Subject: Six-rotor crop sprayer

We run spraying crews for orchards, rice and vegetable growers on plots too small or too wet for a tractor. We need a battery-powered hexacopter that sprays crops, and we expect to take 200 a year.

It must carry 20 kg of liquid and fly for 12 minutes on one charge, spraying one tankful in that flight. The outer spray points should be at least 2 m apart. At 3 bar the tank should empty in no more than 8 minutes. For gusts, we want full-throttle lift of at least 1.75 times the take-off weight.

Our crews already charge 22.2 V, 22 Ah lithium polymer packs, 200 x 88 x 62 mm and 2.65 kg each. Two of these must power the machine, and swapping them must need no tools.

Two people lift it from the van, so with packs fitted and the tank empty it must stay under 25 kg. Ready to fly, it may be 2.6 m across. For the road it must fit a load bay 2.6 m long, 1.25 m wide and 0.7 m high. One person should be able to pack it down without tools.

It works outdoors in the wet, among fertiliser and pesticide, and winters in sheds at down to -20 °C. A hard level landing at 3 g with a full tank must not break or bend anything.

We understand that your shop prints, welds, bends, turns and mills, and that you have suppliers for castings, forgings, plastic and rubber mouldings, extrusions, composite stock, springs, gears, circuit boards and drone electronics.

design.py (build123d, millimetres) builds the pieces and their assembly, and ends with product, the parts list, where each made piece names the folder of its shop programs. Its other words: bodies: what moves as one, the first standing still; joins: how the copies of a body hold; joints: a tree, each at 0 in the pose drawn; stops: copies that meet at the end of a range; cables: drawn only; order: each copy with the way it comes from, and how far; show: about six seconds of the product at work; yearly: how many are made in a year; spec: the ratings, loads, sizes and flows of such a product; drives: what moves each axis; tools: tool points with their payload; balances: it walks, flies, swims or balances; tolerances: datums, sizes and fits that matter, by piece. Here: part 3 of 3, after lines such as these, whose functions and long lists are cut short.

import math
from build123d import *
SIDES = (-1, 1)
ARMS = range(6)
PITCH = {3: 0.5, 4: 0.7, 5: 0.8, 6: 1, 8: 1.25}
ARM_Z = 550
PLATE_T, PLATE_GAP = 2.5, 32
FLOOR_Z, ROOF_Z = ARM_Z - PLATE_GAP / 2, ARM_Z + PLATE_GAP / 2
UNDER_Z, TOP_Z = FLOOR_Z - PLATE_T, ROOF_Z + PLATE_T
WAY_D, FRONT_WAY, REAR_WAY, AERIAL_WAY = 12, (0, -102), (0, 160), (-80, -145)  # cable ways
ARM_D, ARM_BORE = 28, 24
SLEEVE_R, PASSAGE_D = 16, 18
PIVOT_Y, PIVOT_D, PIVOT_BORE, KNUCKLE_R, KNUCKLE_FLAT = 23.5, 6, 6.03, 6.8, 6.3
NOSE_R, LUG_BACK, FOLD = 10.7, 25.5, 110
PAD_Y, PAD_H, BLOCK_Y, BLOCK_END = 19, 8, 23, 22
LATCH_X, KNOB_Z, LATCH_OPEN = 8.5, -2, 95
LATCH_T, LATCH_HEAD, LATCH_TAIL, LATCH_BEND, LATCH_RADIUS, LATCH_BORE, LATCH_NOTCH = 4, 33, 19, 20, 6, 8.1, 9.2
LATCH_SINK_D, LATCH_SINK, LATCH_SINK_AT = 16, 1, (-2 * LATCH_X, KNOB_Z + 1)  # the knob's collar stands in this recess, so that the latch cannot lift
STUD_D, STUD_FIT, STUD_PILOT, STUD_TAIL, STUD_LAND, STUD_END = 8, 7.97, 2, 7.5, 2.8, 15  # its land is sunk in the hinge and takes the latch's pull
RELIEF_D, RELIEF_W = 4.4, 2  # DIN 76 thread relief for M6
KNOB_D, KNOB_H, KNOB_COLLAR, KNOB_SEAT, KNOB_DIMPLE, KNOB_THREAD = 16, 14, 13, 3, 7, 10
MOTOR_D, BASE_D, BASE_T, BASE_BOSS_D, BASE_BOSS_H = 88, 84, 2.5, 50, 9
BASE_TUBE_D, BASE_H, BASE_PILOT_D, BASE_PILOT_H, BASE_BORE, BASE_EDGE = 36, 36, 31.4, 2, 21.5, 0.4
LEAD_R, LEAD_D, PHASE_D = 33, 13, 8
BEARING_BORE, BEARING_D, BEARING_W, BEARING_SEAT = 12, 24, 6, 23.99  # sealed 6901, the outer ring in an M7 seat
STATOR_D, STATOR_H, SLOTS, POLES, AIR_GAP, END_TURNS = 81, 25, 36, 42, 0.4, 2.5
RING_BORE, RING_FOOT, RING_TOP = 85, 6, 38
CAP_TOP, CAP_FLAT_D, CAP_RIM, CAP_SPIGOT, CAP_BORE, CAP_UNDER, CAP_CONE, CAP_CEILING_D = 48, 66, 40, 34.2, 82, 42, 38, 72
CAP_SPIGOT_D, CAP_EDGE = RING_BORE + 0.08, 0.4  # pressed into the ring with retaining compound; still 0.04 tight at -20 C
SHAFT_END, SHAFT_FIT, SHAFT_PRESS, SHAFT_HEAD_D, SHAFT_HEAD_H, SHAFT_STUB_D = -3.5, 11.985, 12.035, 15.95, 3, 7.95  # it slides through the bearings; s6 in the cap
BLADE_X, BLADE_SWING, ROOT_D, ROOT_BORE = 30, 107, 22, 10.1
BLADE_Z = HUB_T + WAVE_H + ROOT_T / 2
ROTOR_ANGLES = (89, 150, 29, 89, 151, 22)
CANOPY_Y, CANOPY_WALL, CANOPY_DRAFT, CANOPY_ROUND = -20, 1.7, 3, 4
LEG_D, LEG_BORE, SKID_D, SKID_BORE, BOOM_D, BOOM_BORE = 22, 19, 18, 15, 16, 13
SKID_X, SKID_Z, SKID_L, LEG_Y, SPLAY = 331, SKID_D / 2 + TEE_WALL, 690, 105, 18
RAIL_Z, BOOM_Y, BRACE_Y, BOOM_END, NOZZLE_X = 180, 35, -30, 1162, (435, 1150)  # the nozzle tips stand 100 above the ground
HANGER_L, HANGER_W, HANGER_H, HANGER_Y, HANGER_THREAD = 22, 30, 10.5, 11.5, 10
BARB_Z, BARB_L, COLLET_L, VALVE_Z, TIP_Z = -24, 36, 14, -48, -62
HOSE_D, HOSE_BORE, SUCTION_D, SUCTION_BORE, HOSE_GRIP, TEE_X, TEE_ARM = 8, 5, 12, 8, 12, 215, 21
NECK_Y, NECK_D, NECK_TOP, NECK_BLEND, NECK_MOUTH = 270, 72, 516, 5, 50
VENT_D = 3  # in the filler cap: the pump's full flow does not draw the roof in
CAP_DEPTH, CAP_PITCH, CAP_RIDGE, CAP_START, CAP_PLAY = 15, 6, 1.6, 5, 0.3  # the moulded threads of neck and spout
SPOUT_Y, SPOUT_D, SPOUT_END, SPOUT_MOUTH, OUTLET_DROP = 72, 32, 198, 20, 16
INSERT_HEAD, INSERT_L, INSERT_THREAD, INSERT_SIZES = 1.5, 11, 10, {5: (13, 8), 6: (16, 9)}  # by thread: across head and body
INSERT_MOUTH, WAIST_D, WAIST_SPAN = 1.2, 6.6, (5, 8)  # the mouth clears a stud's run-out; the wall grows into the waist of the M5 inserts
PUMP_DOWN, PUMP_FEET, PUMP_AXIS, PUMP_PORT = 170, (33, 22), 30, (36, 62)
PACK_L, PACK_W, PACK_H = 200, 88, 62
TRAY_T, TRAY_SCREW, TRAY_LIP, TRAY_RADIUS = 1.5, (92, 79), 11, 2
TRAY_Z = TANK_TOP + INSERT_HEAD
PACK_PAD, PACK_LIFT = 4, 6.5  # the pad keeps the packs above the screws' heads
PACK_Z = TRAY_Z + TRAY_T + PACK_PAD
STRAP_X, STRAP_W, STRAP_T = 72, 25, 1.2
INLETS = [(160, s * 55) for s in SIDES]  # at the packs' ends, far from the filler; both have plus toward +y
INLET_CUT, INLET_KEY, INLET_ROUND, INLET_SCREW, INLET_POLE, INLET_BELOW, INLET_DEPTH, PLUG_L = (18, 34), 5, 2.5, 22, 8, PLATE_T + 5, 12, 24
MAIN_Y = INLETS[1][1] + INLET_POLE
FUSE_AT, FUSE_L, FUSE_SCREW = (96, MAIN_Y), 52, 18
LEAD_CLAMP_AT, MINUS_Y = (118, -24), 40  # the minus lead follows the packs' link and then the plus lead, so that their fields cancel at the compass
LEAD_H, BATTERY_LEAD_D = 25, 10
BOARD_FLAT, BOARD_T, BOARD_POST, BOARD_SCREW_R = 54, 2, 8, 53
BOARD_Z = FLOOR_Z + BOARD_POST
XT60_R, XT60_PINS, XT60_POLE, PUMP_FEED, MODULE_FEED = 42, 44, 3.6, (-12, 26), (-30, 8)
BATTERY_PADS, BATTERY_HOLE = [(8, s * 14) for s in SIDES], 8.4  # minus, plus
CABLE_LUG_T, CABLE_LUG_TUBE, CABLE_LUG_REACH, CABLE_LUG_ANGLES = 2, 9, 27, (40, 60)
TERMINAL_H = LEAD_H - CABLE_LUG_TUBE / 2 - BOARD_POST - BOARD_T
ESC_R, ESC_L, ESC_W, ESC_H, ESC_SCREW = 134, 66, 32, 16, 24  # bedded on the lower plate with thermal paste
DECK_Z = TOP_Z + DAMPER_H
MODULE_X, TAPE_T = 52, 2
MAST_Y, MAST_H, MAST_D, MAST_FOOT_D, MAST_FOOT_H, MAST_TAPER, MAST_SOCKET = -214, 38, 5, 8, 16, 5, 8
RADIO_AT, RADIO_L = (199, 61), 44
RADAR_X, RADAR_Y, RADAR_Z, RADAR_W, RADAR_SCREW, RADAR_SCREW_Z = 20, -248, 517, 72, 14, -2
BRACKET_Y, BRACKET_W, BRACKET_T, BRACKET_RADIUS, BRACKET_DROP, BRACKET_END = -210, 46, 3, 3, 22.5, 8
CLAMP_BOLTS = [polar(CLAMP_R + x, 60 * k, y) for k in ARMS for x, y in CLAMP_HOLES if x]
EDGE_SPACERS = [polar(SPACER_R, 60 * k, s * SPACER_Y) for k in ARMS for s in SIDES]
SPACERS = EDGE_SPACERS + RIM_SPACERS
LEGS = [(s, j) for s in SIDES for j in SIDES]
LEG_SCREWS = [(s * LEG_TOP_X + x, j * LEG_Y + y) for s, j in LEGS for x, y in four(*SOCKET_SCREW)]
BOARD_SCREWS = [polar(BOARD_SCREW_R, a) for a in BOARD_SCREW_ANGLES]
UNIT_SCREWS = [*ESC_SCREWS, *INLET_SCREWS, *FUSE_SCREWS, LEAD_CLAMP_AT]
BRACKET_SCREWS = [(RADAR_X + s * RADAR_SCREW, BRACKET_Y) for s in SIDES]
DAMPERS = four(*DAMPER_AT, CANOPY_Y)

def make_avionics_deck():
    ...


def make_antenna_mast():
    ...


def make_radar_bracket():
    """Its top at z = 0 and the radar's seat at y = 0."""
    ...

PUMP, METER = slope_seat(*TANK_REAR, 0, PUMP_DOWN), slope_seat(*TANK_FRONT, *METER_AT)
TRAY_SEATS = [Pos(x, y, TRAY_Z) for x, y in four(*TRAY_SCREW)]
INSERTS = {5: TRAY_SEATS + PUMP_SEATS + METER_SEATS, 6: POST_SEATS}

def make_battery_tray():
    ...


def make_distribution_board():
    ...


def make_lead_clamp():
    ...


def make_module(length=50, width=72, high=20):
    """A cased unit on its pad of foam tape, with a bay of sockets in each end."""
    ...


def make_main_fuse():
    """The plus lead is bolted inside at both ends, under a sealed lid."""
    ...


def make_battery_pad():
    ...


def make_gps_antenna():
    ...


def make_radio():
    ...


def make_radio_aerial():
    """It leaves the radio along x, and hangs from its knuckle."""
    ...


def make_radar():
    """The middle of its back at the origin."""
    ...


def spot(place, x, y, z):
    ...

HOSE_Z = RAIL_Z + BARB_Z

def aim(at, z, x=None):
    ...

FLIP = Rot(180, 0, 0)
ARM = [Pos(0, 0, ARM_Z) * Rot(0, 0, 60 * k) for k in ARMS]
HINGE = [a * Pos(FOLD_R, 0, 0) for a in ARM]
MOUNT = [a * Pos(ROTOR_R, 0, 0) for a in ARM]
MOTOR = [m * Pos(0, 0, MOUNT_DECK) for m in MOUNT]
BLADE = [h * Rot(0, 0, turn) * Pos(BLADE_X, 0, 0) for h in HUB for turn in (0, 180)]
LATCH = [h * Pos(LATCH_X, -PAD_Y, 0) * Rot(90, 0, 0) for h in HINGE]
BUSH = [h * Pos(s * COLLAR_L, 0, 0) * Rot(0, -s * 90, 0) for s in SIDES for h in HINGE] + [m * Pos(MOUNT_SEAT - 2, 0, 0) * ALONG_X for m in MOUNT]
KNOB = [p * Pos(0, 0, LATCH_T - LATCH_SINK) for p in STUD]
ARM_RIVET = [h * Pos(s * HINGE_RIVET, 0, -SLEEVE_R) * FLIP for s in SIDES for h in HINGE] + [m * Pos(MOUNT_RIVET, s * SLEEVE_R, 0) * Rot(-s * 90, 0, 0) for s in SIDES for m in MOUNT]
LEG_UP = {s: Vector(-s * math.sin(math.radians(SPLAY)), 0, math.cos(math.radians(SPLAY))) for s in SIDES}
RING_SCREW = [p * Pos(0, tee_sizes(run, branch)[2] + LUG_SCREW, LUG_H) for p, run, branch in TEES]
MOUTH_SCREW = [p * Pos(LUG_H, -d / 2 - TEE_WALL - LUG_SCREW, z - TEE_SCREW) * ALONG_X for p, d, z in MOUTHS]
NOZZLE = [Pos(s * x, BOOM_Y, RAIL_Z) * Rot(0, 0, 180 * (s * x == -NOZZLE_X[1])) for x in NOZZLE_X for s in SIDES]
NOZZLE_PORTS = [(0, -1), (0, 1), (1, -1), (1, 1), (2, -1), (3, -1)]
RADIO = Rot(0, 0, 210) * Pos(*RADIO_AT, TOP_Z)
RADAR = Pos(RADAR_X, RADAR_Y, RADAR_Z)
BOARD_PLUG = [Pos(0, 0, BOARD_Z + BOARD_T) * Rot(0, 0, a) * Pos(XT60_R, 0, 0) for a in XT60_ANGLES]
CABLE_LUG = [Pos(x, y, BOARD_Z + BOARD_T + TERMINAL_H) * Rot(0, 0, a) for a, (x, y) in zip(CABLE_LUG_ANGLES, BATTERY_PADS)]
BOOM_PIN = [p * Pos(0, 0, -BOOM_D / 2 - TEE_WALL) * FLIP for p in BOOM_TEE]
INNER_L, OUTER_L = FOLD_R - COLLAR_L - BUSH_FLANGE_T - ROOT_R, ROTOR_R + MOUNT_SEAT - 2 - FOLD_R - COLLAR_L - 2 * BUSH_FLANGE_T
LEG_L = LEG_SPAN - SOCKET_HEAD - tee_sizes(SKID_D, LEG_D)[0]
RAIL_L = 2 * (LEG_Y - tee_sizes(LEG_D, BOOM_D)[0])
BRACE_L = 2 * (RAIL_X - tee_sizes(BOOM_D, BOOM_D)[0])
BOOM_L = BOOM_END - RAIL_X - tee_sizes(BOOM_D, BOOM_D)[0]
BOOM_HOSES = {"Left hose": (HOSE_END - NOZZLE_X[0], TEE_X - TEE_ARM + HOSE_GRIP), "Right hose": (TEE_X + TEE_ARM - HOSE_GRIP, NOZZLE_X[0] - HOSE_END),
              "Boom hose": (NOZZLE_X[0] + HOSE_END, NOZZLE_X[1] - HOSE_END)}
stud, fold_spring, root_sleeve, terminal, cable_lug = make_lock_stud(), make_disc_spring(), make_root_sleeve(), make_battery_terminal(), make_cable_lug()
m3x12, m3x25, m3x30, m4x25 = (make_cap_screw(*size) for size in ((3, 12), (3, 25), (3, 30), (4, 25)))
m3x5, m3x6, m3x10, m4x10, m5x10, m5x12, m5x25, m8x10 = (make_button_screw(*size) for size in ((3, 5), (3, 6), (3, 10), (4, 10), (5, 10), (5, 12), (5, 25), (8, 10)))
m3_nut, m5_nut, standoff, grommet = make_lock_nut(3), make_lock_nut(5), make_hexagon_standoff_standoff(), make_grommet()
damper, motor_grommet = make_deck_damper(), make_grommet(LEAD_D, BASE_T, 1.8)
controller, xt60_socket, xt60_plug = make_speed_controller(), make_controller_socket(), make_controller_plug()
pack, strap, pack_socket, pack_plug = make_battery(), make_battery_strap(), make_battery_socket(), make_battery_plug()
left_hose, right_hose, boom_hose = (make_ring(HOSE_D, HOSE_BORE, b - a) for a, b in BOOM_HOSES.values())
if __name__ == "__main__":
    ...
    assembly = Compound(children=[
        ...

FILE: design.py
        *[aim((s * BOOM_HOSES["Boom hose"][0], BOOM_Y, HOSE_Z), (s, 0, 0)) * boom_hose for s in SIDES],  # Boom hose

        Pos(0, 0, TRAY_Z) * make_battery_tray(),  # Battery tray-1
        *[p * Pos(0, 0, TRAY_T) * m5x10 for p in TRAY_SEATS],  # Tray screw
        Pos(0, 0, PACK_Z - PACK_PAD) * make_battery_pad(),  # Battery pad-1
        *[Pos(0, s * PACK_W / 2, PACK_Z) * pack for s in SIDES],  # Battery
        *[Pos(s * STRAP_X, 0, TRAY_Z) * strap for s in SIDES],  # Battery strap
        *[Pos(x, y, FLOOR_Z) * pack_socket for x, y in INLETS],  # Battery socket
        *[Pos(x, y, FLOOR_Z) * pack_plug for x, y in INLETS],  # Battery plug
        Pos(*FUSE_AT, FLOOR_Z) * make_main_fuse(),  # Main fuse-1
        Pos(*LEAD_CLAMP_AT, FLOOR_Z) * Rot(0, 0, 90) * make_lead_clamp(),  # Lead clamp-1
        *[Pos(x, y, UNDER_Z) * FLIP * m3x10 for x, y in UNIT_SCREWS],  # Unit screw
        Pos(0, 0, BOARD_Z) * make_distribution_board(),  # Distribution board-1
        *[Pos(x, y, FLOOR_Z) * standoff for x, y in BOARD_SCREWS],  # Board standoff
        *[Pos(x, y, UNDER_Z) * FLIP * m3x6 for x, y in BOARD_SCREWS],  # Standoff screw
        *[Pos(x, y, BOARD_Z + BOARD_T) * m3x5 for x, y in BOARD_SCREWS],  # Board screw
        *[Pos(x, y, BOARD_Z + BOARD_T) * terminal for x, y in BATTERY_PADS],  # Battery terminal
        *[p * cable_lug for p in CABLE_LUG],  # Cable lug
        *[p * Pos(0, 0, CABLE_LUG_T) * m8x10 for p in CABLE_LUG],  # Lug screw
        *[p * xt60_socket for p in BOARD_PLUG],  # Controller socket
        *[p * xt60_plug for p in BOARD_PLUG],  # Controller plug
        *[a * Pos(ESC_R, 0, FLOOR_Z - ARM_Z) * controller for a in ARM],  # Speed controller
        *[Pos(x, y, TOP_Z) * damper for x, y in DAMPERS],  # Deck damper
        *[Pos(*xy, z) * grommet for xy, z in ((FRONT_WAY, FLOOR_Z), (REAR_WAY, FLOOR_Z), (FRONT_WAY, TOP_Z), (AERIAL_WAY, TOP_Z))],  # Plate grommet
        Pos(0, CANOPY_Y, DECK_Z) * make_avionics_deck(),  # Avionics deck-1
        Pos(0, CANOPY_Y, DECK_Z + PLATE_T) * make_module(50, 72, 20),  # Flight controller-1
        Pos(MODULE_X, CANOPY_Y, DECK_Z + PLATE_T) * make_module(38, 54, 14),  # Power module-1
        Pos(-MODULE_X, CANOPY_Y, DECK_Z + PLATE_T) * make_module(30, 46, 14),  # Receiver-1

        Pos(0, MAST_Y, TOP_Z) * make_antenna_mast(),  # Antenna mast-1
        Pos(0, MAST_Y, ROOF_Z) * FLIP * m3x10,  # Mast screw-1
        Pos(0, MAST_Y, TOP_Z + MAST_H) * make_gps_antenna(),  # GPS antenna-1
        RADIO * make_radio(),  # Telemetry radio-1
        RADIO * Pos(RADIO_L / 2, 0, TAPE_T + 5) * make_radio_aerial(),  # Radio aerial-1
        Pos(RADAR_X, RADAR_Y, UNDER_Z) * make_radar_bracket(),  # Radar bracket-1
        *[Pos(x, y, FLOOR_Z) * m3x12 for x, y in BRACKET_SCREWS],  # Bracket screw
        *[Pos(x, y, UNDER_Z - BRACKET_T) * FLIP * m3_nut for x, y in BRACKET_SCREWS],  # Bracket nut
        RADAR * make_radar(),  # Height radar-1
        *[RADAR * Pos(s * RADAR_SCREW, BRACKET_T, RADAR_SCREW_Z) * Rot(-90, 0, 0) * m3x10 for s in SIDES],  # Radar screw
    ])


# ---------------------------------------------------------------- product
def made(name, material, finish, **more):
    return {name: {"folder": name.lower().replace(" ", "_"), "material": material, "finish": finish, **more}}


def bought(name, what, finish=None, material=None, grams=None, **more):
    return {name: {"bought": what, **{k: v for k, v in (("finish", finish), ("material", material), ("grams", grams)) if v}, **more}}


def thread(d, start, end, male=False, pitch=None):
    return {"male": male, "d": d, "pitch": pitch or PITCH[d], "from": list(start), "to": list(end)}


def carbon(name, d, bore, length, more=""):
    grams = math.pi / 4 * (d * d - bore * bore) * length * 1.55e-3
    return bought(name, f"roll-wrapped carbon fibre tube {d} x {bore}, {length:.0f} long{more}", CARBON, "carbon fibre", round(grams))


def pu_hose(name, d, bore):
    return bought(name, f"polyurethane hose {d} x {bore}, 10 bar", "clear", "TPU", flexible=True, tube=d)


CARBON, BLACK, RED, PLASTIC = "#26222e plastic", "#211d29 anodised aluminium", "#b5202f anodised aluminium", "#1e1b24 plastic"
AL, AL7, INOX, BLACK_INOX = "aluminium 6061-T6", "aluminium 7075-T6", "stainless steel", "#2b2830 blackened stainless steel"
MOTOR_KIT = "frameless brushless outrunner motor 8125, 100 KV, 48 V, 3100 W, 36 slots, 42 poles, sensorless"
NOZZLE_KIT = "spray nozzle body with anti-drip valve, screen, cap and 110 degree fan tip, 0.76 l/min, for 8 mm hose"
PUMP_KIT = "diaphragm pump with brushless motor and built-in driver, 48 V 60 W, 5 l/min, with built-in bypass relief valve set to 5 bar"
METER_KIT = "turbine flow meter with Hall sensor, 5 V, 0.3 to 6 l/min, with push-in elbow for 8 mm hose"
FILLER_KIT = f"tank cap 72 x 6 with one-way vent of {VENT_D} mm bore and EPDM gasket"
OUTLET_KIT = "tank outlet cap 32 x 6 with EPDM gasket, 0.5 mm strainer and swivel push-in elbow for 12 mm hose"
RADIO_KIT = "telemetry radio 915 MHz, 5 V 1 W, with hinged aerial and foam tape"

PIECES = {
    **made("Lower plate", AL, BLACK), **made("Upper plate", AL, BLACK), **made("Avionics deck", AL, BLACK),
    **made("Root clamp", "aluminium 6063-T6", BLACK), **made("Root saddle", "aluminium 6063-T6", BLACK), **made("Nozzle clamp", "aluminium 6063-T6", BLACK), **made("Plate spacer", AL, BLACK),
    **made("Canopy", "ASA", "#f6f7fa plastic"), **made("Antenna mast", AL7, BLACK), **made("Radar bracket", "aluminium 5052-H32", BLACK),
    **made("Inner hinge", AL7, BLACK, threads=[thread(6, (-LATCH_X, STUD_PILOT - PAD_Y, KNOB_Z), (-LATCH_X, -PASSAGE_D / 2, KNOB_Z))]),
    **made("Outer hinge", AL7, BLACK), **made("Latch", "stainless steel 420", BLACK_INOX), **made("Cable bush", "acetal (POM)", PLASTIC),
    **made("Lock stud", "stainless steel 420", INOX, threads=[thread(6, (0, 0, -STUD_PILOT - RELIEF_W), (0, 0, -STUD_PILOT - STUD_TAIL), True), thread(6, (0, 0, STUD_LAND + RELIEF_W), (0, 0, STUD_END), True)]),
    **made("Motor mount", AL, RED), **made("Motor base", AL, "aluminium"),
    **made("Bell cap", AL, "#eceef2 anodised aluminium"), **made("Motor shaft", "stainless steel 303", INOX), **made("Bell spacer", AL, "aluminium"),
    **made("Propeller hub", AL7, BLACK), **made("Hub bar", AL7, BLACK), **made("Root sleeve", "stainless steel 303", INOX),
    **made("Propeller blade CCW", "PA6-GF30", PLASTIC), **made("Propeller blade CW", "PA6-GF30", PLASTIC),
    **made("Leg socket", AL, BLACK), **made("Skid tee", AL, BLACK), **made("Rail tee", AL, BLACK), **made("Boom tee", AL, BLACK),
    **made("Tank", "HDPE", "#e9e9f0 plastic"),
    **made("Tank post", AL, BLACK), **made("Battery tray", "aluminium 5052-H32", BLACK), **made("Distribution board", "FR4", "green"),

    **carbon("Inner arm tube", ARM_D, ARM_BORE, INNER_L, ", drilled"), **carbon("Outer arm tube", ARM_D, ARM_BORE, OUTER_L, ", drilled"), **carbon("Leg", LEG_D, LEG_BORE, LEG_L),
    **carbon("Skid", SKID_D, SKID_BORE, SKID_L), **carbon("Rail", BOOM_D, BOOM_BORE, RAIL_L, ", drilled"), **carbon("Cross brace", BOOM_D, BOOM_BORE, BRACE_L),
    **carbon("Boom", BOOM_D, BOOM_BORE, BOOM_L), **bought("Skid plug", "ribbed end plug for tube dia. 18 x 1.5", PLASTIC, "polyethylene", 1.5),

    **{name: {"bought": size, "finish": finish} for size, finish, names in (
        ("ISO7380 M3x10", BLACK_INOX, ("Lower plate screw", "Upper plate screw", "Saddle screw", "Unit screw", "Mast screw", "Radar screw")),
        ("ISO7380 M3x10", INOX, ("Canopy screw",)), ("ISO7089 M3", INOX, ("Canopy washer",)), ("ISO7380 M3x5", INOX, ("Board screw",)),
        ("ISO7380 M3x6", INOX, ("Standoff screw",)), ("ISO7380 M4x10", INOX, ("Leg screw",)), ("ISO7380 M5x10", INOX, ("Tray screw",)),
        ("ISO7380 M5x12", INOX, ("Post screw", "Pump screw")), ("ISO7380 M5x25", INOX, ("Root screw",)), ("ISO7380 M8x10", INOX, ("Lug screw",)),
        ("ISO4762 M3x12", INOX, ("Hinge screw",)), ("ISO4762 M3x12", BLACK_INOX, ("Mount screw", "Ring screw", "Socket screw", "Bracket screw")),
        ("ISO4762 M3x25", BLACK_INOX, ("Hub screw", "Clamp bolt", "Arm bolt")), ("ISO4762 M3x30", BLACK_INOX, ("Nozzle screw",)), ("ISO4762 M4x25", INOX, ("Motor screw",)),
        ("ISO10511 M3", INOX, ("Bracket nut",)), ("ISO7040 M5", INOX, ("Pivot nut",)), ("ISO7040 M5", BLACK_INOX, ("Root nut",)), ("DIN137 M8", INOX, ("Latch washer",)),
        ("BEARING 6901 2RS", "steel", ("Bearing outer ring", "Bearing inner ring"))) for name in names},
    **bought("Hinge pivot", "shoulder screw 6 x 25, M5, ISO 7379, stainless", BLACK_INOX, "stainless steel 304", 9.3, threads=[thread(5, (0, 0, 0), (0, 0, -9.5), True)]),
    **bought("Latch screw", "low-head shoulder screw 8 x 6, M6, stainless, with thread lock", BLACK_INOX, "stainless steel 304", 6.6, threads=[thread(6, (0, 0, 0), (0, 0, -8), True)]),
    **bought("Lock knob", "self-locking knurled thumb nut M6 with nylon insert, 16 x 14, aluminium", BLACK, "aluminium", 6, threads=[thread(6, (0, 0, 0), (0, 0, KNOB_THREAD))]),
    **bought("Fold spring", "disc spring DIN 2093 A, 12.5 x 6.2 x 0.7, free height 1.0, stainless, 590 N at 0.8", INOX, "stainless spring steel", 0.51),
    **bought("Root washer", "nylon shim washer 10.2 x 20 x 0.5", PLASTIC, "PA6", 0.13),
    **bought("Wave washer", "wave spring washer 10 x 16 x 0.2, free height 1.4, stainless, 30 N at 0.8", INOX, "stainless spring steel", 0.19, flexible=True),
    **bought("Bearing washer", "wave spring washer 12 x 18 x 0.2, free height 1.4, stainless, 25 N at 0.8", INOX, "stainless spring steel", 0.22, flexible=True),
    **bought("Shaft circlip", "shaft circlip DIN 471 12 x 1, groove 11.5 x 1.1, stainless", INOX, "stainless spring steel", 0.496),
    **bought("Arm rivet", "stainless blind rivet 3.2 x 8, dome, grip 3 to 5, set wet in sealant", INOX, "stainless steel 304", 0.76, set=True),
    **bought("Root pin", "slotted spring pin ISO 8752 3 x 10, stainless", INOX, "stainless spring steel", 0.33, flexible=True),
    **bought("Boom pin", "slotted spring pin ISO 8752 3 x 20, stainless", INOX, "stainless spring steel", 0.66, flexible=True),
    **bought("Board standoff", "hexagon standoff M3 x 8, female-female, 5.5 across flats, brass", "brass", "brass", 1.41,
             threads=[thread(3, (0, 0, z), (0, 0, BOARD_POST / 2)) for z in (0, BOARD_POST)]),
    **bought("Deck damper", "hollow damper ball 16 x 15 for 8 mm holes, 30 Shore A, 100 g", "black rubber", "silicone", 1.5, flexible=True),
    **bought("Plate grommet", "push-in rubber cable grommet, 12 mm hole, 9 mm bore, 2.5 mm panel", "black rubber", "rubber EPDM", 0.6, flexible=True),
    **bought("Motor grommet", "push-in silicone cable grommet, 13 mm hole, 10 mm bore, 2.5 mm panel", "black rubber", "silicone", 0.6, flexible=True),
    **bought("Lead clamp", "split cable clamp for 10 mm, M3", PLASTIC, "PA6", 4, threads=[thread(3, (0, 0, 0), (0, 0, 8))]),
    **bought("Tank insert", "closed, knurled and waisted insert M5 for rotational moulding, brass", "brass", "brass", 4, threads=[thread(5, (0, 0, -INSERT_MOUTH), (0, 0, -INSERT_THREAD))]),
    **bought("Post insert", "closed, knurled insert M6 with 22 mm flange for rotational moulding, brass", "brass", "brass", 12, threads=[thread(6, (0, 0, -INSERT_MOUTH), (0, 0, -INSERT_THREAD))]),

    **bought("Stator", MOTOR_KIT, "steel", "electrical steel", 238), **bought("Stator winding", MOTOR_KIT, "copper", "copper", 129),
    **bought("Magnet ring", MOTOR_KIT, "#211d29 paint", "steel", 151),
    **bought("Speed controller", "potted brushless speed controller (ESC), 12S 50 V, 80 A, sensorless, with a flat aluminium base for a heat sink", BLACK, "aluminium", 110,
             threads=[thread(3, (s * ESC_SCREW, 0, 0), (s * ESC_SCREW, 0, 9)) for s in SIDES]),
    **bought("Controller socket", "XT60PW-F board socket, 60 A", "#e8b820 plastic", "PA6", 4), **bought("Controller plug", "XT60 plug, 60 A", "#e8b820 plastic", "PA6", 4),
    **bought("Battery", "lithium polymer battery pack 6S 22.2 V 22 Ah, 25 C, with balance lead, protection and thermistor", "#23304f plastic", "lithium polymer", 2650),
    **bought("Battery pad", "self-adhesive EVA foam pad 200 x 140 x 4", "black foam", "foam", 12),
    **bought("Battery strap", "hook-and-loop battery strap 25 x 550", "black fabric", "fabric", 15, flexible=True),
    **bought("Battery socket", "sealed, keyed anti-spark panel socket, 2 poles for 4 AWG, 250 A, 400 A peak", PLASTIC, "PA6", 45,
             threads=[thread(3, (0, s * INLET_SCREW, 0), (0, s * INLET_SCREW, 8)) for s in SIDES]),
    **bought("Battery plug", "sealed, keyed anti-spark plug, 2 poles for 4 AWG, 250 A, 400 A peak", "#e8b820 plastic", "PA6", 38),
    **bought("Main fuse", "sealed fuse holder with slow bolt-down fuse 250 A 58 V", PLASTIC, "PA6", 55, threads=[thread(3, (s * FUSE_SCREW, 0, 0), (s * FUSE_SCREW, 0, 8)) for s in SIDES]),
    **bought("Battery terminal", "solder-in screw terminal M8, tinned brass, 350 A", "tin", "brass", 13, threads=[thread(8, (0, 0, TERMINAL_H), (0, 0, 2))]),
    **bought("Cable lug", "bare ring terminal 25 mm2, M8", "tin", "copper, tinned", 6.6),
    **bought("Flight controller", "agricultural flight controller with IMU and barometer, 5 V 3 W, on foam tape", BLACK, "aluminium", 90),
    **bought("Power module", "power module, 15 to 60 V in, 5 V 5 A out, with voltage sensing, on foam tape", BLACK, "aluminium", 45),
    **bought("Receiver", "remote control receiver 2.4 GHz, 5 V 1 W, on foam tape", PLASTIC, "ABS", 18),
    **bought("GPS antenna", "GPS and BeiDou receiver with compass, 5 V 0.5 W", PLASTIC, "ABS", 42),
    **bought("Telemetry radio", RADIO_KIT, "#3a3644 paint", "aluminium", 30), **bought("Radio aerial", RADIO_KIT, PLASTIC, "ABS", 14),
    **bought("Height radar", "24 GHz terrain-following radar, 5 V 1.5 W", PLASTIC, "ABS", 95, threads=[thread(3, (s * RADAR_SCREW, 0, RADAR_SCREW_Z), (s * RADAR_SCREW, -10, RADAR_SCREW_Z)) for s in SIDES]),

    **bought("Pump", PUMP_KIT, PLASTIC, "PA6", 330), **bought("Pump rotor", PUMP_KIT, "steel", "steel", 70),
    **bought("Flow meter", METER_KIT, "#8d8898 plastic", "PA6", 45), **bought("Meter elbow", METER_KIT, "#c5d0f0 plastic", "acetal (POM)", 9),
    **bought("Filler cap", FILLER_KIT, "#4a5fc4 plastic", "PP", 42), **bought("Filler gasket", FILLER_KIT, "black rubber", "rubber EPDM", 3),
    **bought("Outlet cap", OUTLET_KIT, "#e9e9f0 plastic", "PP", 24), **bought("Outlet gasket", OUTLET_KIT, "black rubber", "rubber EPDM", 1),
    **bought("Filler strainer", "basket strainer for a 50 mm tank mouth, 1 mm mesh", "#e9e9f0 plastic", "PP", 9),
    **bought("Hose tee", "push-in tee for 8 mm hose, 10 bar", PLASTIC, "PBT", 12),
    **{name: {"bought": NOZZLE_KIT, "finish": PLASTIC, "material": "acetal (POM)", "grams": 42,
              "threads": [thread(3, (0, s * HANGER_Y, -HANGER_H), (0, s * HANGER_Y, -HANGER_H - HANGER_THREAD)) for s in SIDES]} for name in ("Through nozzle", "End nozzle")},
    **bought("Nozzle cap", NOZZLE_KIT, "#3f9c92 plastic", "acetal (POM)", 8), **bought("Hose nut", NOZZLE_KIT, "nickel", "brass", 7),
    **pu_hose("Suction hose", SUCTION_D, SUCTION_BORE),
    **{k: v for name in ("Delivery hose", "Feed hose", *BOOM_HOSES) for k, v in pu_hose(name, HOSE_D, HOSE_BORE).items()},
}


def copies(name, *numbers):
    """Copies of a piece, counted from 0."""
    return [f"{name}-{n + 1}" for n in numbers]


def of(k, *names, each=1):
    """The copies of these pieces that belong to arm k."""
    return [copy for name in names for copy in copies(name, *range(k * each, (k + 1) * each))]


def every(name, count):
    return copies(name, *range(count))


def blade_copy(n):
    return copies("Propeller blade CW" if n // 2 % 2 else "Propeller blade CCW", n // 4 * 2 + n % 2)[0]


def at(place, x=0, y=0, z=0):
    return [round(v, 4) for v in spot(place, x, y, z)]


def way(place, x=0, y=0, z=0):
    return [round(v, 6) for v in spot(place, x, y, z) - place.position]


def put(names, side=(0, 0, 1), travel=40, **more):
    return {"put": [names] if isinstance(names, str) else names, "from": list(side), "travel": travel, **more}


def group(name, first, *steps):
    return {"group": name, "steps": [{"put": [first] if isinstance(first, str) else first}, *steps]}


BELOW = (0, 0, -1)
BODIES, JOINTS, JOINS, STOPS, DRIVES = {"frame": ["Lower plate-1"]}, [], [], [], []
BENCH, ARM_STEPS, PROPELLER_STEPS = [], [], []
SHOW_TURNS = 6 * 360
SHOW = [{"move": {"pump": SHOW_TURNS}, "seconds": 3.5, "steady": True}, {"move": {}, "seconds": 0.8}, {"move": {}, "seconds": 0.4}, {"move": {}, "seconds": 1.5}]

for k in ARMS:
    n, hinge, out = k + 1, HINGE[k], way(ARM[k], x=1)
    arm, rotor, blades = f"arm {n}", f"rotor {n}", (2 * k, 2 * k + 1)
    bushes, rivets = copies("Cable bush", *range(k, len(BUSH), len(ARMS))), copies("Arm rivet", *range(k, len(ARM_RIVET), len(ARMS)))
    BODIES[arm] = [*of(k, "Outer hinge", "Latch screw", "Outer arm tube", "Motor mount", "Mount screw", "Motor base", "Motor grommet", "Stator", "Stator winding"),
                   *of(k, "Latch washer"), *rivets[1:], *bushes[1:], *of(k + len(ARMS), "Hinge screw", each=2), *of(k, "Motor screw", each=4), *of(k, "Bearing outer ring", each=2)]
    BODIES[f"latch {n}"], BODIES[f"knob {n}"] = of(k, "Latch"), of(k, "Lock knob")
    BODIES[rotor] = [*of(k, "Bell cap", "Magnet ring", "Motor shaft", "Bell spacer", "Bearing washer", "Shaft circlip", "Propeller hub", "Hub bar"), *of(k, "Hub screw", each=4),
                     *of(k, "Bearing inner ring", "Root washer", "Wave washer", "Root sleeve", "Root screw", "Root nut", each=2)]
    loosened = {f"knob {n}": 720}
    hand = -1 if k % 2 else 1
    stowed = {rotor: hand * (60 * k + 90 - ROTOR_ANGLES[k]) % 360, f"blade {n}a": 90, f"blade {n}b": -90}  # both blades back along the arm
    JOINTS += [
        {"name": f"knob {n}", "type": "screw", "on": "frame", "moves": f"knob {n}", "at": at(KNOB[k]), "axis": way(KNOB[k], z=1), "pitch": PITCH[6], "range": [0, 360 * (STUD_END - LATCH_T + LATCH_SINK) / PITCH[6]], "comes_out": True},
        {"name": f"fold {n}", "type": "hinge", "on": "frame", "moves": arm, "at": at(hinge, y=PIVOT_Y), "axis": [0, 0, 1], "range": [0, FOLD],
         "after": {**loosened, f"latch {n}": LATCH_OPEN, **stowed}, "holds_by": of(k, "Latch", "Lock knob")},
        {"name": f"latch {n}", "type": "hinge", "on": arm, "moves": f"latch {n}", "at": at(LATCH[k]), "axis": way(hinge, y=1), "range": [0, LATCH_OPEN],
         "after": loosened, "holds_by": of(k, "Lock knob", "Latch")},
        {"name": rotor, "type": "hinge", "on": arm, "moves": rotor, "at": at(MOTOR[k]), "axis": [0, 0, hand]}]
    for scene, move in zip(SHOW, ({rotor: SHOW_TURNS + stowed[rotor]}, {**stowed, rotor: SHOW_TURNS + stowed[rotor], **loosened}, {f"latch {n}": LATCH_OPEN}, {f"fold {n}": FOLD})):
        scene["move"].update(move)
    for b, letter in zip(blades, "ab"):
        BODIES[f"blade {n}{letter}"] = [blade_copy(b)]
        JOINTS.append({"name": f"blade {n}{letter}", "type": "hinge", "on": rotor, "moves": f"blade {n}{letter}", "at": at(BLADE[b], z=BLADE_Z), "axis": [0, 0, 1],
                       "range": [-BLADE_SWING, BLADE_SWING], "holds_by": [*of(b, "Wave washer"), blade_copy(b)]})
    STOPS += [{"joint": f"fold {n}", "at": angle, "between": of(k, "Inner hinge", "Outer hinge")} for angle in (0, FOLD)]
    STOPS += [{"joint": f"latch {n}", "at": LATCH_OPEN, "between": of(k, "Latch", "Outer hinge")}]
    DRIVES.append({"joint": rotor, "by": of(k, "Stator", "Magnet ring"), "rated": 3.5, "peak": 6.5, "speed": 3840 * 6, "brake": False})
    JOINS += [[*of(k, a, b), how] for a, b, how in (
        ("Inner hinge", "Inner arm tube", "clamp"), ("Outer hinge", "Outer arm tube", "clamp"), ("Motor mount", "Outer arm tube", "clamp"), ("Root clamp", "Inner arm tube", "clamp"),
        ("Root saddle", "Inner arm tube", "clamp"), ("Root pin", "Root saddle", "press"),
        ("Stator", "Motor base", "glue"), ("Magnet ring", "Bell cap", "press"), ("Motor shaft", "Bell cap", "press"), ("Shaft circlip", "Motor shaft", "snap"),
        ("Motor grommet", "Motor base", "snap"), ("Controller plug", "Controller socket", "press"))]  # a plug holds by its sprung contacts
    JOINS += [[*of(k, "Controller socket"), "Distribution board-1", "solder"], *[[ring, *of(k, "Motor base"), "press"] for ring in of(k, "Bearing outer ring", each=2)]]

    BENCH += [
        group(f"bell {n}", f"Bell cap-{n}", put(f"Motor shaft-{n}", travel=60), put(f"Magnet ring-{n}", BELOW), put(f"Bearing washer-{n}", BELOW, 50), put(f"Bell spacer-{n}", BELOW, 50)),
        group(f"motor {n}", f"Motor base-{n}", put(f"Motor grommet-{n}", BELOW, 10), put(of(2 * k, "Bearing outer ring", "Bearing inner ring"), BELOW, 15), put(of(2 * k + 1, "Bearing outer ring", "Bearing inner ring"), travel=15),
              put(of(k, "Stator", "Stator winding")), put(f"@bell {n}", travel=50), put(f"Shaft circlip-{n}", BELOW, 10)),
        group(f"mount {n}", f"Motor mount-{n}", put(bushes[2], way(hinge, x=-1), 55)),
        group(arm, f"Inner hinge-{n}", put(f"Outer hinge-{n}", out), *[put(disc, way(hinge, y=1), 20) for disc in of(k, "Fold spring", each=2)],
              put(f"Hinge pivot-{n}", travel=45), put(f"Pivot nut-{n}", BELOW, 15),
              put(f"Lock stud-{n}", way(hinge, y=-1), 20), put(f"Latch-{n}", way(hinge, y=-1), 20), put(f"Latch washer-{n}", way(hinge, y=-1), 20),
              put(of(k, "Latch screw", "Lock knob"), way(hinge, y=-1), 20), put(bushes[0], way(hinge, x=-1), 50), put(bushes[1], out, 50),
              put(f"Inner arm tube-{n}", way(hinge, x=-1)), put(f"Outer arm tube-{n}", out), put(rivets[:2], BELOW, 15), put([*of(k, "Hinge screw", each=2), *of(k + len(ARMS), "Hinge screw", each=2)], travel=25),
              put(f"@mount {n}", out, 50), *[put(copy, way(hinge, y=s), 15) for copy, s in zip(rivets[2:], SIDES)], put(f"Mount screw-{n}", way(hinge, y=-1), 25),
              put(f"@motor {n}"), put(of(k, "Motor screw", each=4), BELOW, 35)),
        group(f"propeller {n}", f"Propeller hub-{n}", put(of(k, "Root sleeve", each=2), travel=20), put(of(k, "Wave washer", each=2), travel=20), put([blade_copy(b) for b in blades], travel=30),
              put(of(k, "Root washer", each=2), travel=15), put(f"Hub bar-{n}", travel=15), put(of(k, "Root screw", each=2), BELOW, 30), put(of(k, "Root nut", each=2), travel=15))]
    ARM_STEPS += [put(f"@{arm}", travel=60), put(f"Root clamp-{n}"), put(of(k, "Arm bolt", each=2))]
    PROPELLER_STEPS.append(put(f"@propeller {n}"))

BODIES["pump shaft"], BODIES["filler cap"] = ["Pump rotor-1"], ["Filler cap-1", "Filler gasket-1"]
JOINTS.append({"name": "filler cap", "type": "screw", "on": "frame", "moves": "filler cap", "at": [0, NECK_Y, NECK_TOP], "axis": [0, 0, 1], "pitch": CAP_PITCH,
               "range": [0, 360 * CAP_DEPTH / CAP_PITCH], "comes_out": True})
JOINTS.append({"name": "pump", "type": "hinge", "on": "frame", "moves": "pump shaft", "at": at(PUMP, z=PUMP_AXIS), "axis": way(PUMP, y=1)})
DRIVES.append({"joint": "pump", "by": ["Pump-1", "Pump rotor-1"], "rated": 0.11, "peak": 0.25, "speed": 4320 * 6, "brake": False})

for i, s in enumerate(SIDES):
    legs, steps = (2 * i, 2 * i + 1), []
    for m in legs:
        JOINS += [[*of(m, fitting, "Leg"), "clamp"] for fitting in ("Skid tee", "Rail tee", "Leg socket")]
        JOINS += [[*of(m, fitting), *of(i, tube), how] for fitting, tube, how in (("Skid tee", "Skid", "clamp"), ("Rail tee", "Rail", "clamp"), ("Boom tee", "Rail", "clamp"), ("Skid plug", "Skid", "press"))]
        JOINS += [[*of(m, "Boom pin", "Boom tee"), "press"]]
        end = (0, LEGS[m][1], 0)
        steps += [put(of(2 * i + (m + 1) % 2, "Boom tee"), end, 110), put(of(m, "Rail tee"), end)]
    JOINS += [[*of(2 * i, "Boom tee"), *of(i, "Boom"), "clamp"], [*of(2 * i + 1, "Boom tee"), "Cross brace-1", "clamp"]]
    BENCH.append(group(f"side frame {i + 1}", f"Rail-{i + 1}", *steps, *[put(of(m, "Boom pin"), way(BOOM_PIN[m], z=1), 25) for m in legs],
                       put(copies("Leg", *legs), LEG_UP[s], 205), put(copies("Skid tee", *legs), -LEG_UP[s]),
                       put(copies("Leg socket", *legs), LEG_UP[s], 50), put(of(i, "Skid"), (0, 1, 0), 500), *[put(of(m, "Skid plug"), (0, LEGS[m][1], 0), 20) for m in legs]))

TANK_INSERTS = [*every("Tank insert", len(INSERTS[5])), *every("Post insert", len(INSERTS[6]))]  # they come from the mould with the tank, shut in its wall
JOINS += [[copy, "Distribution board-1", "solder"] for copy in every("Battery terminal", 2)]
JOINS += [[*of(m + 4 * half, "Nozzle clamp"), *of(m % 2, "Boom"), "clamp"] for m in range(4) for half in (0, 1)]
JOINS += [[copy, "Avionics deck-1", "glue"] for copy in ("Flight controller-1", "Power module-1", "Receiver-1")]  # these, the radio and the pad stick by adhesive foam
JOINS += [["Telemetry radio-1", "Upper plate-1", "glue"], ["Battery pad-1", "Battery tray-1", "glue"], ["GPS antenna-1", "Antenna mast-1", "glue"], ["Filler strainer-1", "Tank-1", "rests"]]
JOINS += [[f"Plate grommet-{m}", plate, "snap"] for m, plate in ((1, "Lower plate-1"), (2, "Lower plate-1"), (3, "Upper plate-1"), (4, "Upper plate-1"))]
JOINS += [[ball, plate, "snap"] for ball in every("Deck damper", 4) for plate in ("Upper plate-1", "Avionics deck-1")]
JOINS += [[*of(i, "Battery plug", "Battery socket"), "press"] for i in (0, 1)]  # by their sprung contacts
JOINS += [[strap, held, "tie"] for strap in every("Battery strap", 2) for held in (*every("Battery", 2), "Battery tray-1")]
HOSE_ENDS = {"Suction hose-1": ("Outlet cap-1", "Pump-1"), "Delivery hose-1": ("Pump-1", "Meter elbow-1"), "Feed hose-1": ("Flow meter-1", "Hose tee-1"),
             "Left hose-1": ("Hose tee-1", "Hose nut-2"), "Right hose-1": ("Hose tee-1", "Hose nut-3"), "Boom hose-1": ("Hose nut-1", "Hose nut-5"), "Boom hose-2": ("Hose nut-4", "Hose nut-6")}
JOINS += [[length, fitting, "press"] for length, ends in HOSE_ENDS.items() for fitting in ends]  # each push-in fitting grips by a toothed collet and seals by an O-ring

BENCH += [
    group("tank", ["Tank-1", *TANK_INSERTS],
          put("Battery tray-1", travel=20), put([*every("Tray screw", 4), "Battery pad-1"], travel=20), put(every("Tank post", 4), travel=20),
          put("Filler strainer-1", travel=65), put(["Filler cap-1", "Filler gasket-1"], travel=18, lead=CAP_PITCH, at=[0, NECK_Y, NECK_TOP]),
          put(["Outlet cap-1", "Outlet gasket-1"], BELOW, 18, lead=CAP_PITCH, at=[0, SPOUT_Y, SPOUT_END]),
          put(["Pump-1", "Pump rotor-1"], way(PUMP, z=1)), put(every("Pump screw", 4), way(PUMP, z=1), 70),
          put(["Flow meter-1", "Meter elbow-1"], way(METER, z=1)), put(copies("Pump screw", 4, 5), way(METER, z=1))),
    group("lower deck", "Lower plate-1",
          put([*every("Plate spacer", len(SPACERS)), *every("Root saddle", 6), *every("Board standoff", 3), *every("Speed controller", 6), *every("Battery socket", 2), "Main fuse-1", "Lead clamp-1"]),
          put(every("Plate grommet", 2), travel=10), put(every("Root pin", 6), BELOW, 20),
          put([*every("Lower plate screw", len(SPACERS)), *every("Saddle screw", len(CLAMP_BOLTS)), *every("Standoff screw", 3), *every("Unit screw", len(UNIT_SCREWS))], BELOW, 20),
          put("Distribution board-1"), put([*every("Controller socket", 6), *every("Battery terminal", 2)]), put(every("Board screw", 3), travel=20),
          put(every("Cable lug", 2), travel=20), put(every("Lug screw", 2), travel=20),
          *[{"put": of(k, "Controller plug"), "path": [way(BOARD_PLUG[k], x=9), [0, 0, 40]]} for k in ARMS]),
    group("radar", "Height radar-1", put("Radar bracket-1", (0, 1, 0), 20), put(every("Radar screw", 2), (0, 1, 0), 60)),
    group("upper deck", "Upper plate-1", put([*every("Deck damper", 4), "Antenna mast-1"], travel=20), put(copies("Plate grommet", 2, 3), travel=10), put("Mast screw-1", BELOW, 20))]

ORDER = [
    *BENCH, {"put": ["@side frame 1"]}, put("Cross brace-1", (1, 0, 0)), put("@side frame 2", (1, 0, 0)), *[put(of(i, "Boom"), (s, 0, 0)) for i, s in enumerate(SIDES)],
    put("@lower deck"), put(every("Leg screw", len(LEG_SCREWS)), travel=50),
    *[put(of(m, "Ring screw"), way(p, z=1), 14) for m, p in enumerate(RING_SCREW)], *[put(of(m, "Socket screw"), way(p, z=1), 14) for m, p in enumerate(MOUTH_SCREW)],
    {"put": ["@tank"], "path": [[0, 0, -12], [0, 600, 0]]}, put(every("Post screw", 4), travel=50),
    put("@radar", BELOW, 20), put(every("Bracket screw", 2), travel=50), put(every("Bracket nut", 2), BELOW, 15),
    *ARM_STEPS, put("@upper deck"),
    put([*every("Upper plate screw", len(EDGE_SPACERS)), *every("Clamp bolt", len(CLAMP_BOLTS))], travel=55),
    put("Avionics deck-1"), put(["Flight controller-1", "Power module-1", "Receiver-1"]),
    put("Canopy-1", travel=100), put(every("Canopy washer", 4), travel=30), put(every("Canopy screw", 4), travel=30), put("GPS antenna-1", travel=20), put(["Telemetry radio-1", "Radio aerial-1"], travel=150),
    put(copies("Nozzle clamp", 4, 5, 6, 7), travel=20), put(every("Nozzle clamp", 4), BELOW, 20),
    *[{"put": [nozzle, *of(m, "Nozzle cap"), *copies("Hose nut", *[i for i, p in enumerate(NOZZLE_PORTS) if p[0] == m])], "from": [0, -1, 0], "travel": 40}
      for m, nozzle in enumerate([*every("Through nozzle", 2), *every("End nozzle", 2)])],
    put(every("Nozzle screw", 8), travel=35),
    *[{"put": [length], "in_place": "threaded"} for length in list(HOSE_ENDS)[:3]], put("Hose tee-1", BELOW, 30), *[{"put": [length], "in_place": "threaded"} for length in list(HOSE_ENDS)[3:]],
    *[{"put": [pack], "path": [[0, 0, PACK_LIFT], [420, 0, 0]]} for pack in every("Battery", 2)], {"put": every("Battery strap", 2), "in_place": "tied"},
    *[{"put": [plug], "path": [[0, 0, -INLET_DEPTH - 2], [200, 0, 0]]} for plug in every("Battery plug", 2)], *PROPELLER_STEPS, put(every("Hub screw", 24), travel=35)]


def lead(d, colour, *corners):
    """A cable on the frame along straight runs, bent round each corner at a little over three diameters."""
    points = [Vector(c) for c in corners]
    ways = [(b - a).normalized() for a, b in zip(points, points[1:])]
    through = [(points[0], ways[0])]
    for p, a, b in zip(points[1:], ways, ways[1:]):
        back = 3.2 * d * math.tan(math.radians(a.get_angle(b) / 2))
        through += [(p - a * back, a), (p + b * back, b)]
    through.append((points[-1], ways[-1]))
    return {"d": d, "finish": f"{colour} rubber", "through": [["frame", [round(v, 2) for v in p], [round(v, 4) for v in w]] for p, w in through]}


def slack(body, place, start, end):
    """The phase leads lie in a long loose helix in each tube, and pay out across the hinge as it folds."""
    def centre(x):
        r, turn = 7 * math.sin(math.pi / 2 * min(1, (x - start) / 70, (end - x) / 70))**2, 2 * math.pi * x / 85
        return spot(place, x, r * math.cos(turn), r * math.sin(turn))
    return [[body, [round(v, 2) for v in centre(x)], [round(v, 4) for v in (centre(x + 0.1) - centre(x - 0.1)).normalized()]] for x in range(start, end + 1, 20)]


def bay(x, side, row):
    """The last two corners of a lead that enters the flight controller's front (-1) or rear (1) sockets."""
    z = MODULE_Z + 6 + 8 * row
    return (x, CANOPY_Y + side * 72, z), (x, CANOPY_Y + side * 35, z)


# Supply: two like 6S 22 Ah packs in series through the two keyed anti-spark plugs, which are the main disconnect: 44.4 V (50.4 V full), 127 A in hover with a full tank,
#   338 A for some seconds at most. Either pack fits either socket. 4 AWG silicone leads (21 mm2, 13 W/m in hover) end in lugs on the board's M8 terminals.
#   The slow 250 A fuse in the plus lead is rated no higher than leads, plugs and board; it passes the peak for minutes, and opens only on a short.
# 44.4 V, board to each speed controller: XT60 and 12 AWG, 21 A in hover, 56 A at most. Each controller drives its motor by three 14 AWG phases in one sleeve,
#   through arm and hinge; it senses the rotor from the windings, and there is no encoder or brake. Its throttle lead comes from the flight controller.
#   The phases part at bullet plugs in the motor mount; these and the small plugs of the other leads are left off
# 44.4 V, board to the pump's built-in driver: 5 A fuse, 1.4 A. Its speed lead comes from the flight controller.
# 44.4 V, board to the power module: 2 A fuse. 5 V, 5 A from there to the flight controller, which feeds receiver, GPS, radio, radar and flow meter by their own leads.
# The stop switch is on the remote control: through the receiver it cuts all throttles and the pump.
BOARD_TOP, MODULE_Z, OVER_Z, LOFT_Z = BOARD_Z + BOARD_T, DECK_Z + PLATE_T + TAPE_T, ROOF_Z - 8, TOP_Z + 8
ESC_IN, ESC_OUT, PHASE_Z, LINK_Z = ESC_R - ESC_L / 2, ESC_R + ESC_L / 2, -3.3, FLOOR_Z + LEAD_H
CABLES = []
for k, a in enumerate(ARM):
    arm, out = f"arm {k + 1}", way(a, x=1)
    CABLES.append({"d": PHASE_D, "finish": "black fabric", "through": [
        ["frame", at(a, ESC_OUT, 0, PHASE_Z), out], *slack("frame", a, 190, 410), ["frame", at(HINGE[k], -5), out], [arm, at(HINGE[k], 5), out], *slack(arm, a, 455, 715),
        [arm, at(MOUNT[k], -LEAD_R - 23.2, 0, PHASE_Z), out], [arm, at(MOTOR[k], 0.8 - LEAD_R, 0, BASE_BOSS_H - END_TURNS), way(MOTOR[k], 0.1, 0, 0.995)]]})
    CABLES += [{"d": 4.2, "finish": f"{colour} rubber", "through": [["frame", at(BOARD_PLUG[k], 28, s * XT60_POLE, 4.1), way(BOARD_PLUG[k], x=1)],
                                                                    ["frame", at(a, 81 + s * XT60_POLE, 25 + s * XT60_POLE / 2, -3.5), way(a, 0.42, -0.91)],
                                                                    ["frame", at(a, ESC_IN, 8 + s * XT60_POLE, -5), out]]}
               for s, colour in zip(SIDES, ("black", "red"))]
    rise = spot(a, 64, -12, -8)
    x, side = (12, 6, -6, -12, -10, 10)[k], 1 if k < 4 else -1
    turn, socket = bay(x, side, k in (1, 2))
    over = [(rise.X, rise.Y, turn[2])] if k in (1, 2) else [(rise.X, rise.Y, LOFT_Z), (*turn[:2], LOFT_Z)]
    CABLES.append(lead(2, "white", spot(a, ESC_IN, -12, -8), rise, *over, (x, turn[1] - 16 * (k in (1, 2)), turn[2]), socket))

for side, (x, y) in zip(SIDES, INLETS):
    for pole, colour in zip((-INLET_POLE, INLET_POLE), ("black", "red")):
        CABLES.append(lead(BATTERY_LEAD_D, colour, (PACK_L / 2, side * PACK_W / 2 + pole, PACK_Z + 11), (x, y + pole, PACK_Z + 11), (x, y + pole, FLOOR_Z - INLET_BELOW - PLUG_L)))
INLET_X, INLET_SIDE = INLETS[1][0], [size / 2 - 0.3 for size in INLET_CUT]
CABLES.append(lead(BATTERY_LEAD_D, "red", *[(INLET_X, s * (INLETS[1][1] - INLET_SIDE[1]), LINK_Z) for s in SIDES]))  # the front pack's plus to the rear pack's minus
CABLES.append(lead(BATTERY_LEAD_D, "red", (INLET_X - INLET_SIDE[0], MAIN_Y, LINK_Z), (FUSE_AT[0] + FUSE_L / 2, MAIN_Y, LINK_Z)))
MAIN_RUNS = {"black": [(INLET_X - INLET_SIDE[0], -MAIN_Y), (LEAD_CLAMP_AT[0], -MAIN_Y), (LEAD_CLAMP_AT[0], MINUS_Y)], "red": [(FUSE_AT[0] - FUSE_L / 2, MAIN_Y)]}
for (colour, run), lug, pad, angle in zip(MAIN_RUNS.items(), CABLE_LUG, BATTERY_PADS, CABLE_LUG_ANGLES):
    corner = (run[-1][1] - pad[1]) / math.sin(math.radians(angle))
    CABLES.append(lead(BATTERY_LEAD_D, colour, *[(x, y, LINK_Z) for x, y in run], *[spot(lug, reach, 0, CABLE_LUG_TUBE / 2) for reach in (corner, CABLE_LUG_REACH)]))

def down_the_tank(lane):
    """From between the plates, through the rear grommet and over the tank's shoulder; three leads lie side by side."""
    x, y = REAR_WAY[0] + 3.1 * lane, REAR_WAY[1]
    return (x, y - 24, OVER_Z), (x, y, OVER_Z), (x, y, 480 + 4 * lane), (152, 205 + 4 * lane, 465), (152, 205 + 4 * lane, 350)


CABLES += [
    lead(3.6, "black", (*PUMP_FEED, BOARD_TOP), (*PUMP_FEED, OVER_Z), *down_the_tank(0), spot(PUMP, 78, -24, PUMP_AXIS), spot(PUMP, 25, -24, PUMP_AXIS)),
    lead(2.5, "white", *bay(17, 1, 1)[::-1], (12, 62, OVER_Z), *down_the_tank(1), spot(PUMP, 78, -30, PUMP_AXIS), spot(PUMP, 25, -30, PUMP_AXIS)),
    lead(2.5, "black", *bay(-17, 1, 0)[::-1], (-14, 64, OVER_Z), *down_the_tank(-1), (152, 150, 310), (152, -105, 310), spot(METER, -40, -40, 20), spot(METER, -14.1, -14.1, 20)),
    lead(4, "red", (*MODULE_FEED, BOARD_TOP), (*MODULE_FEED, LOFT_Z - 3), (MODULE_X - 6, 46, LOFT_Z - 8), (MODULE_X - 6, 46, MODULE_Z + 7), (MODULE_X - 6, CANOPY_Y + 26, MODULE_Z + 7)),
    lead(3, "red", (MODULE_X, CANOPY_Y - 26, MODULE_Z + 7), (MODULE_X, CANOPY_Y - 72, MODULE_Z + 7), *bay(16, -1, 1)),
    lead(2.5, "white", (-MODULE_X, CANOPY_Y - 22, MODULE_Z + 7), (-MODULE_X, CANOPY_Y - 72, MODULE_Z + 7), *bay(-16, -1, 1)),
    lead(3, "black", spot(RADAR, -26.5, 0, -2), spot(RADAR, -26.5, 50, -2), (0, FRONT_WAY[1] - 1.9, RADAR_Z - 2), (0, FRONT_WAY[1] - 1.9, MODULE_Z + 14), bay(0, -1, 1)[1])]
# GPS and radio: down through the upper plate in front of the canopy and up again under it, so that the canopy lifts off freely
for s, high, start in ((-1, OVER_Z, [(-15, MAST_Y + 20, TOP_Z + MAST_H + 5), (-27, -178, TOP_Z + MAST_H + 5), (-45, -152, TOP_Z + 16)]),
                       (1, OVER_Z - 4, [spot(RADIO, -RADIO_L / 2, 12, 7), spot(RADIO, -RADIO_L / 2 - 8, 12, 7)])):
    down, up, (turn, socket) = (AERIAL_WAY[0] - 1.6 * s, AERIAL_WAY[1]), (1.6 * s, FRONT_WAY[1] + 1), bay(4 * s, -1, 0)
    CABLES.append(lead(3, "black", *start, (*down, TOP_Z + 13), (*down, high), (-30, up[1] + 4, high), (*up, high), (*up, turn[2]), (turn[0], turn[1] + 14, turn[2]), socket))

product = {
    "name": "Hexacopter crop spraying drone", "yearly": 200, "pieces": PIECES, "bodies": BODIES, "joints": JOINTS, "joins": JOINS, "stops": STOPS, "drives": DRIVES,
    "cables": CABLES, "order": ORDER, "balances": True, "show": SHOW,  # it flies
    "tools": [{"on": "Tank-1", "at": [0, 47, 363], "payload_kg": 20}],  # the middle of the liquid
    "tolerances": {"Motor shaft": {"features": [{"at": [SHAFT_FIT / 2, 0, BASE_H / 2], "size": "js6"}, {"at": [SHAFT_PRESS / 2, 0, (CAP_UNDER + CAP_TOP) / 2], "size": "js6"}]},
                   "Bell cap": {"features": [{"at": [CAP_SPIGOT_D / 2, 0, (CAP_SPIGOT + RING_TOP) / 2], "size": "js7"}]},
                   "Motor base": {"features": [{"at": [BEARING_SEAT / 2, 0, z], "size": "js7"} for z in (BEARING_W / 2, BASE_H - BEARING_W / 2)]}},
    "spec": {"grams": 24200,
             "volts": 44.4, "watts": 4300, "run_hours": 0.2, "rpm": 3840, "use": "outdoor, wet",  # watts: the mean while one tankful is sprayed
             "loads": [{"on": "Tank-1", "newtons": 200, "way": [0, 0, -1]}, *[{"on": base, "newtons": 137, "way": [0, 0, 1]} for base in every("Motor base", 2)]],
             "flows": [{"of": "water", "bar": 3, "in": [0, SPOUT_Y, SPOUT_END - 6], "out": at(p, z=TIP_Z - 10), "bore": 4} for p in NOZZLE]},
}
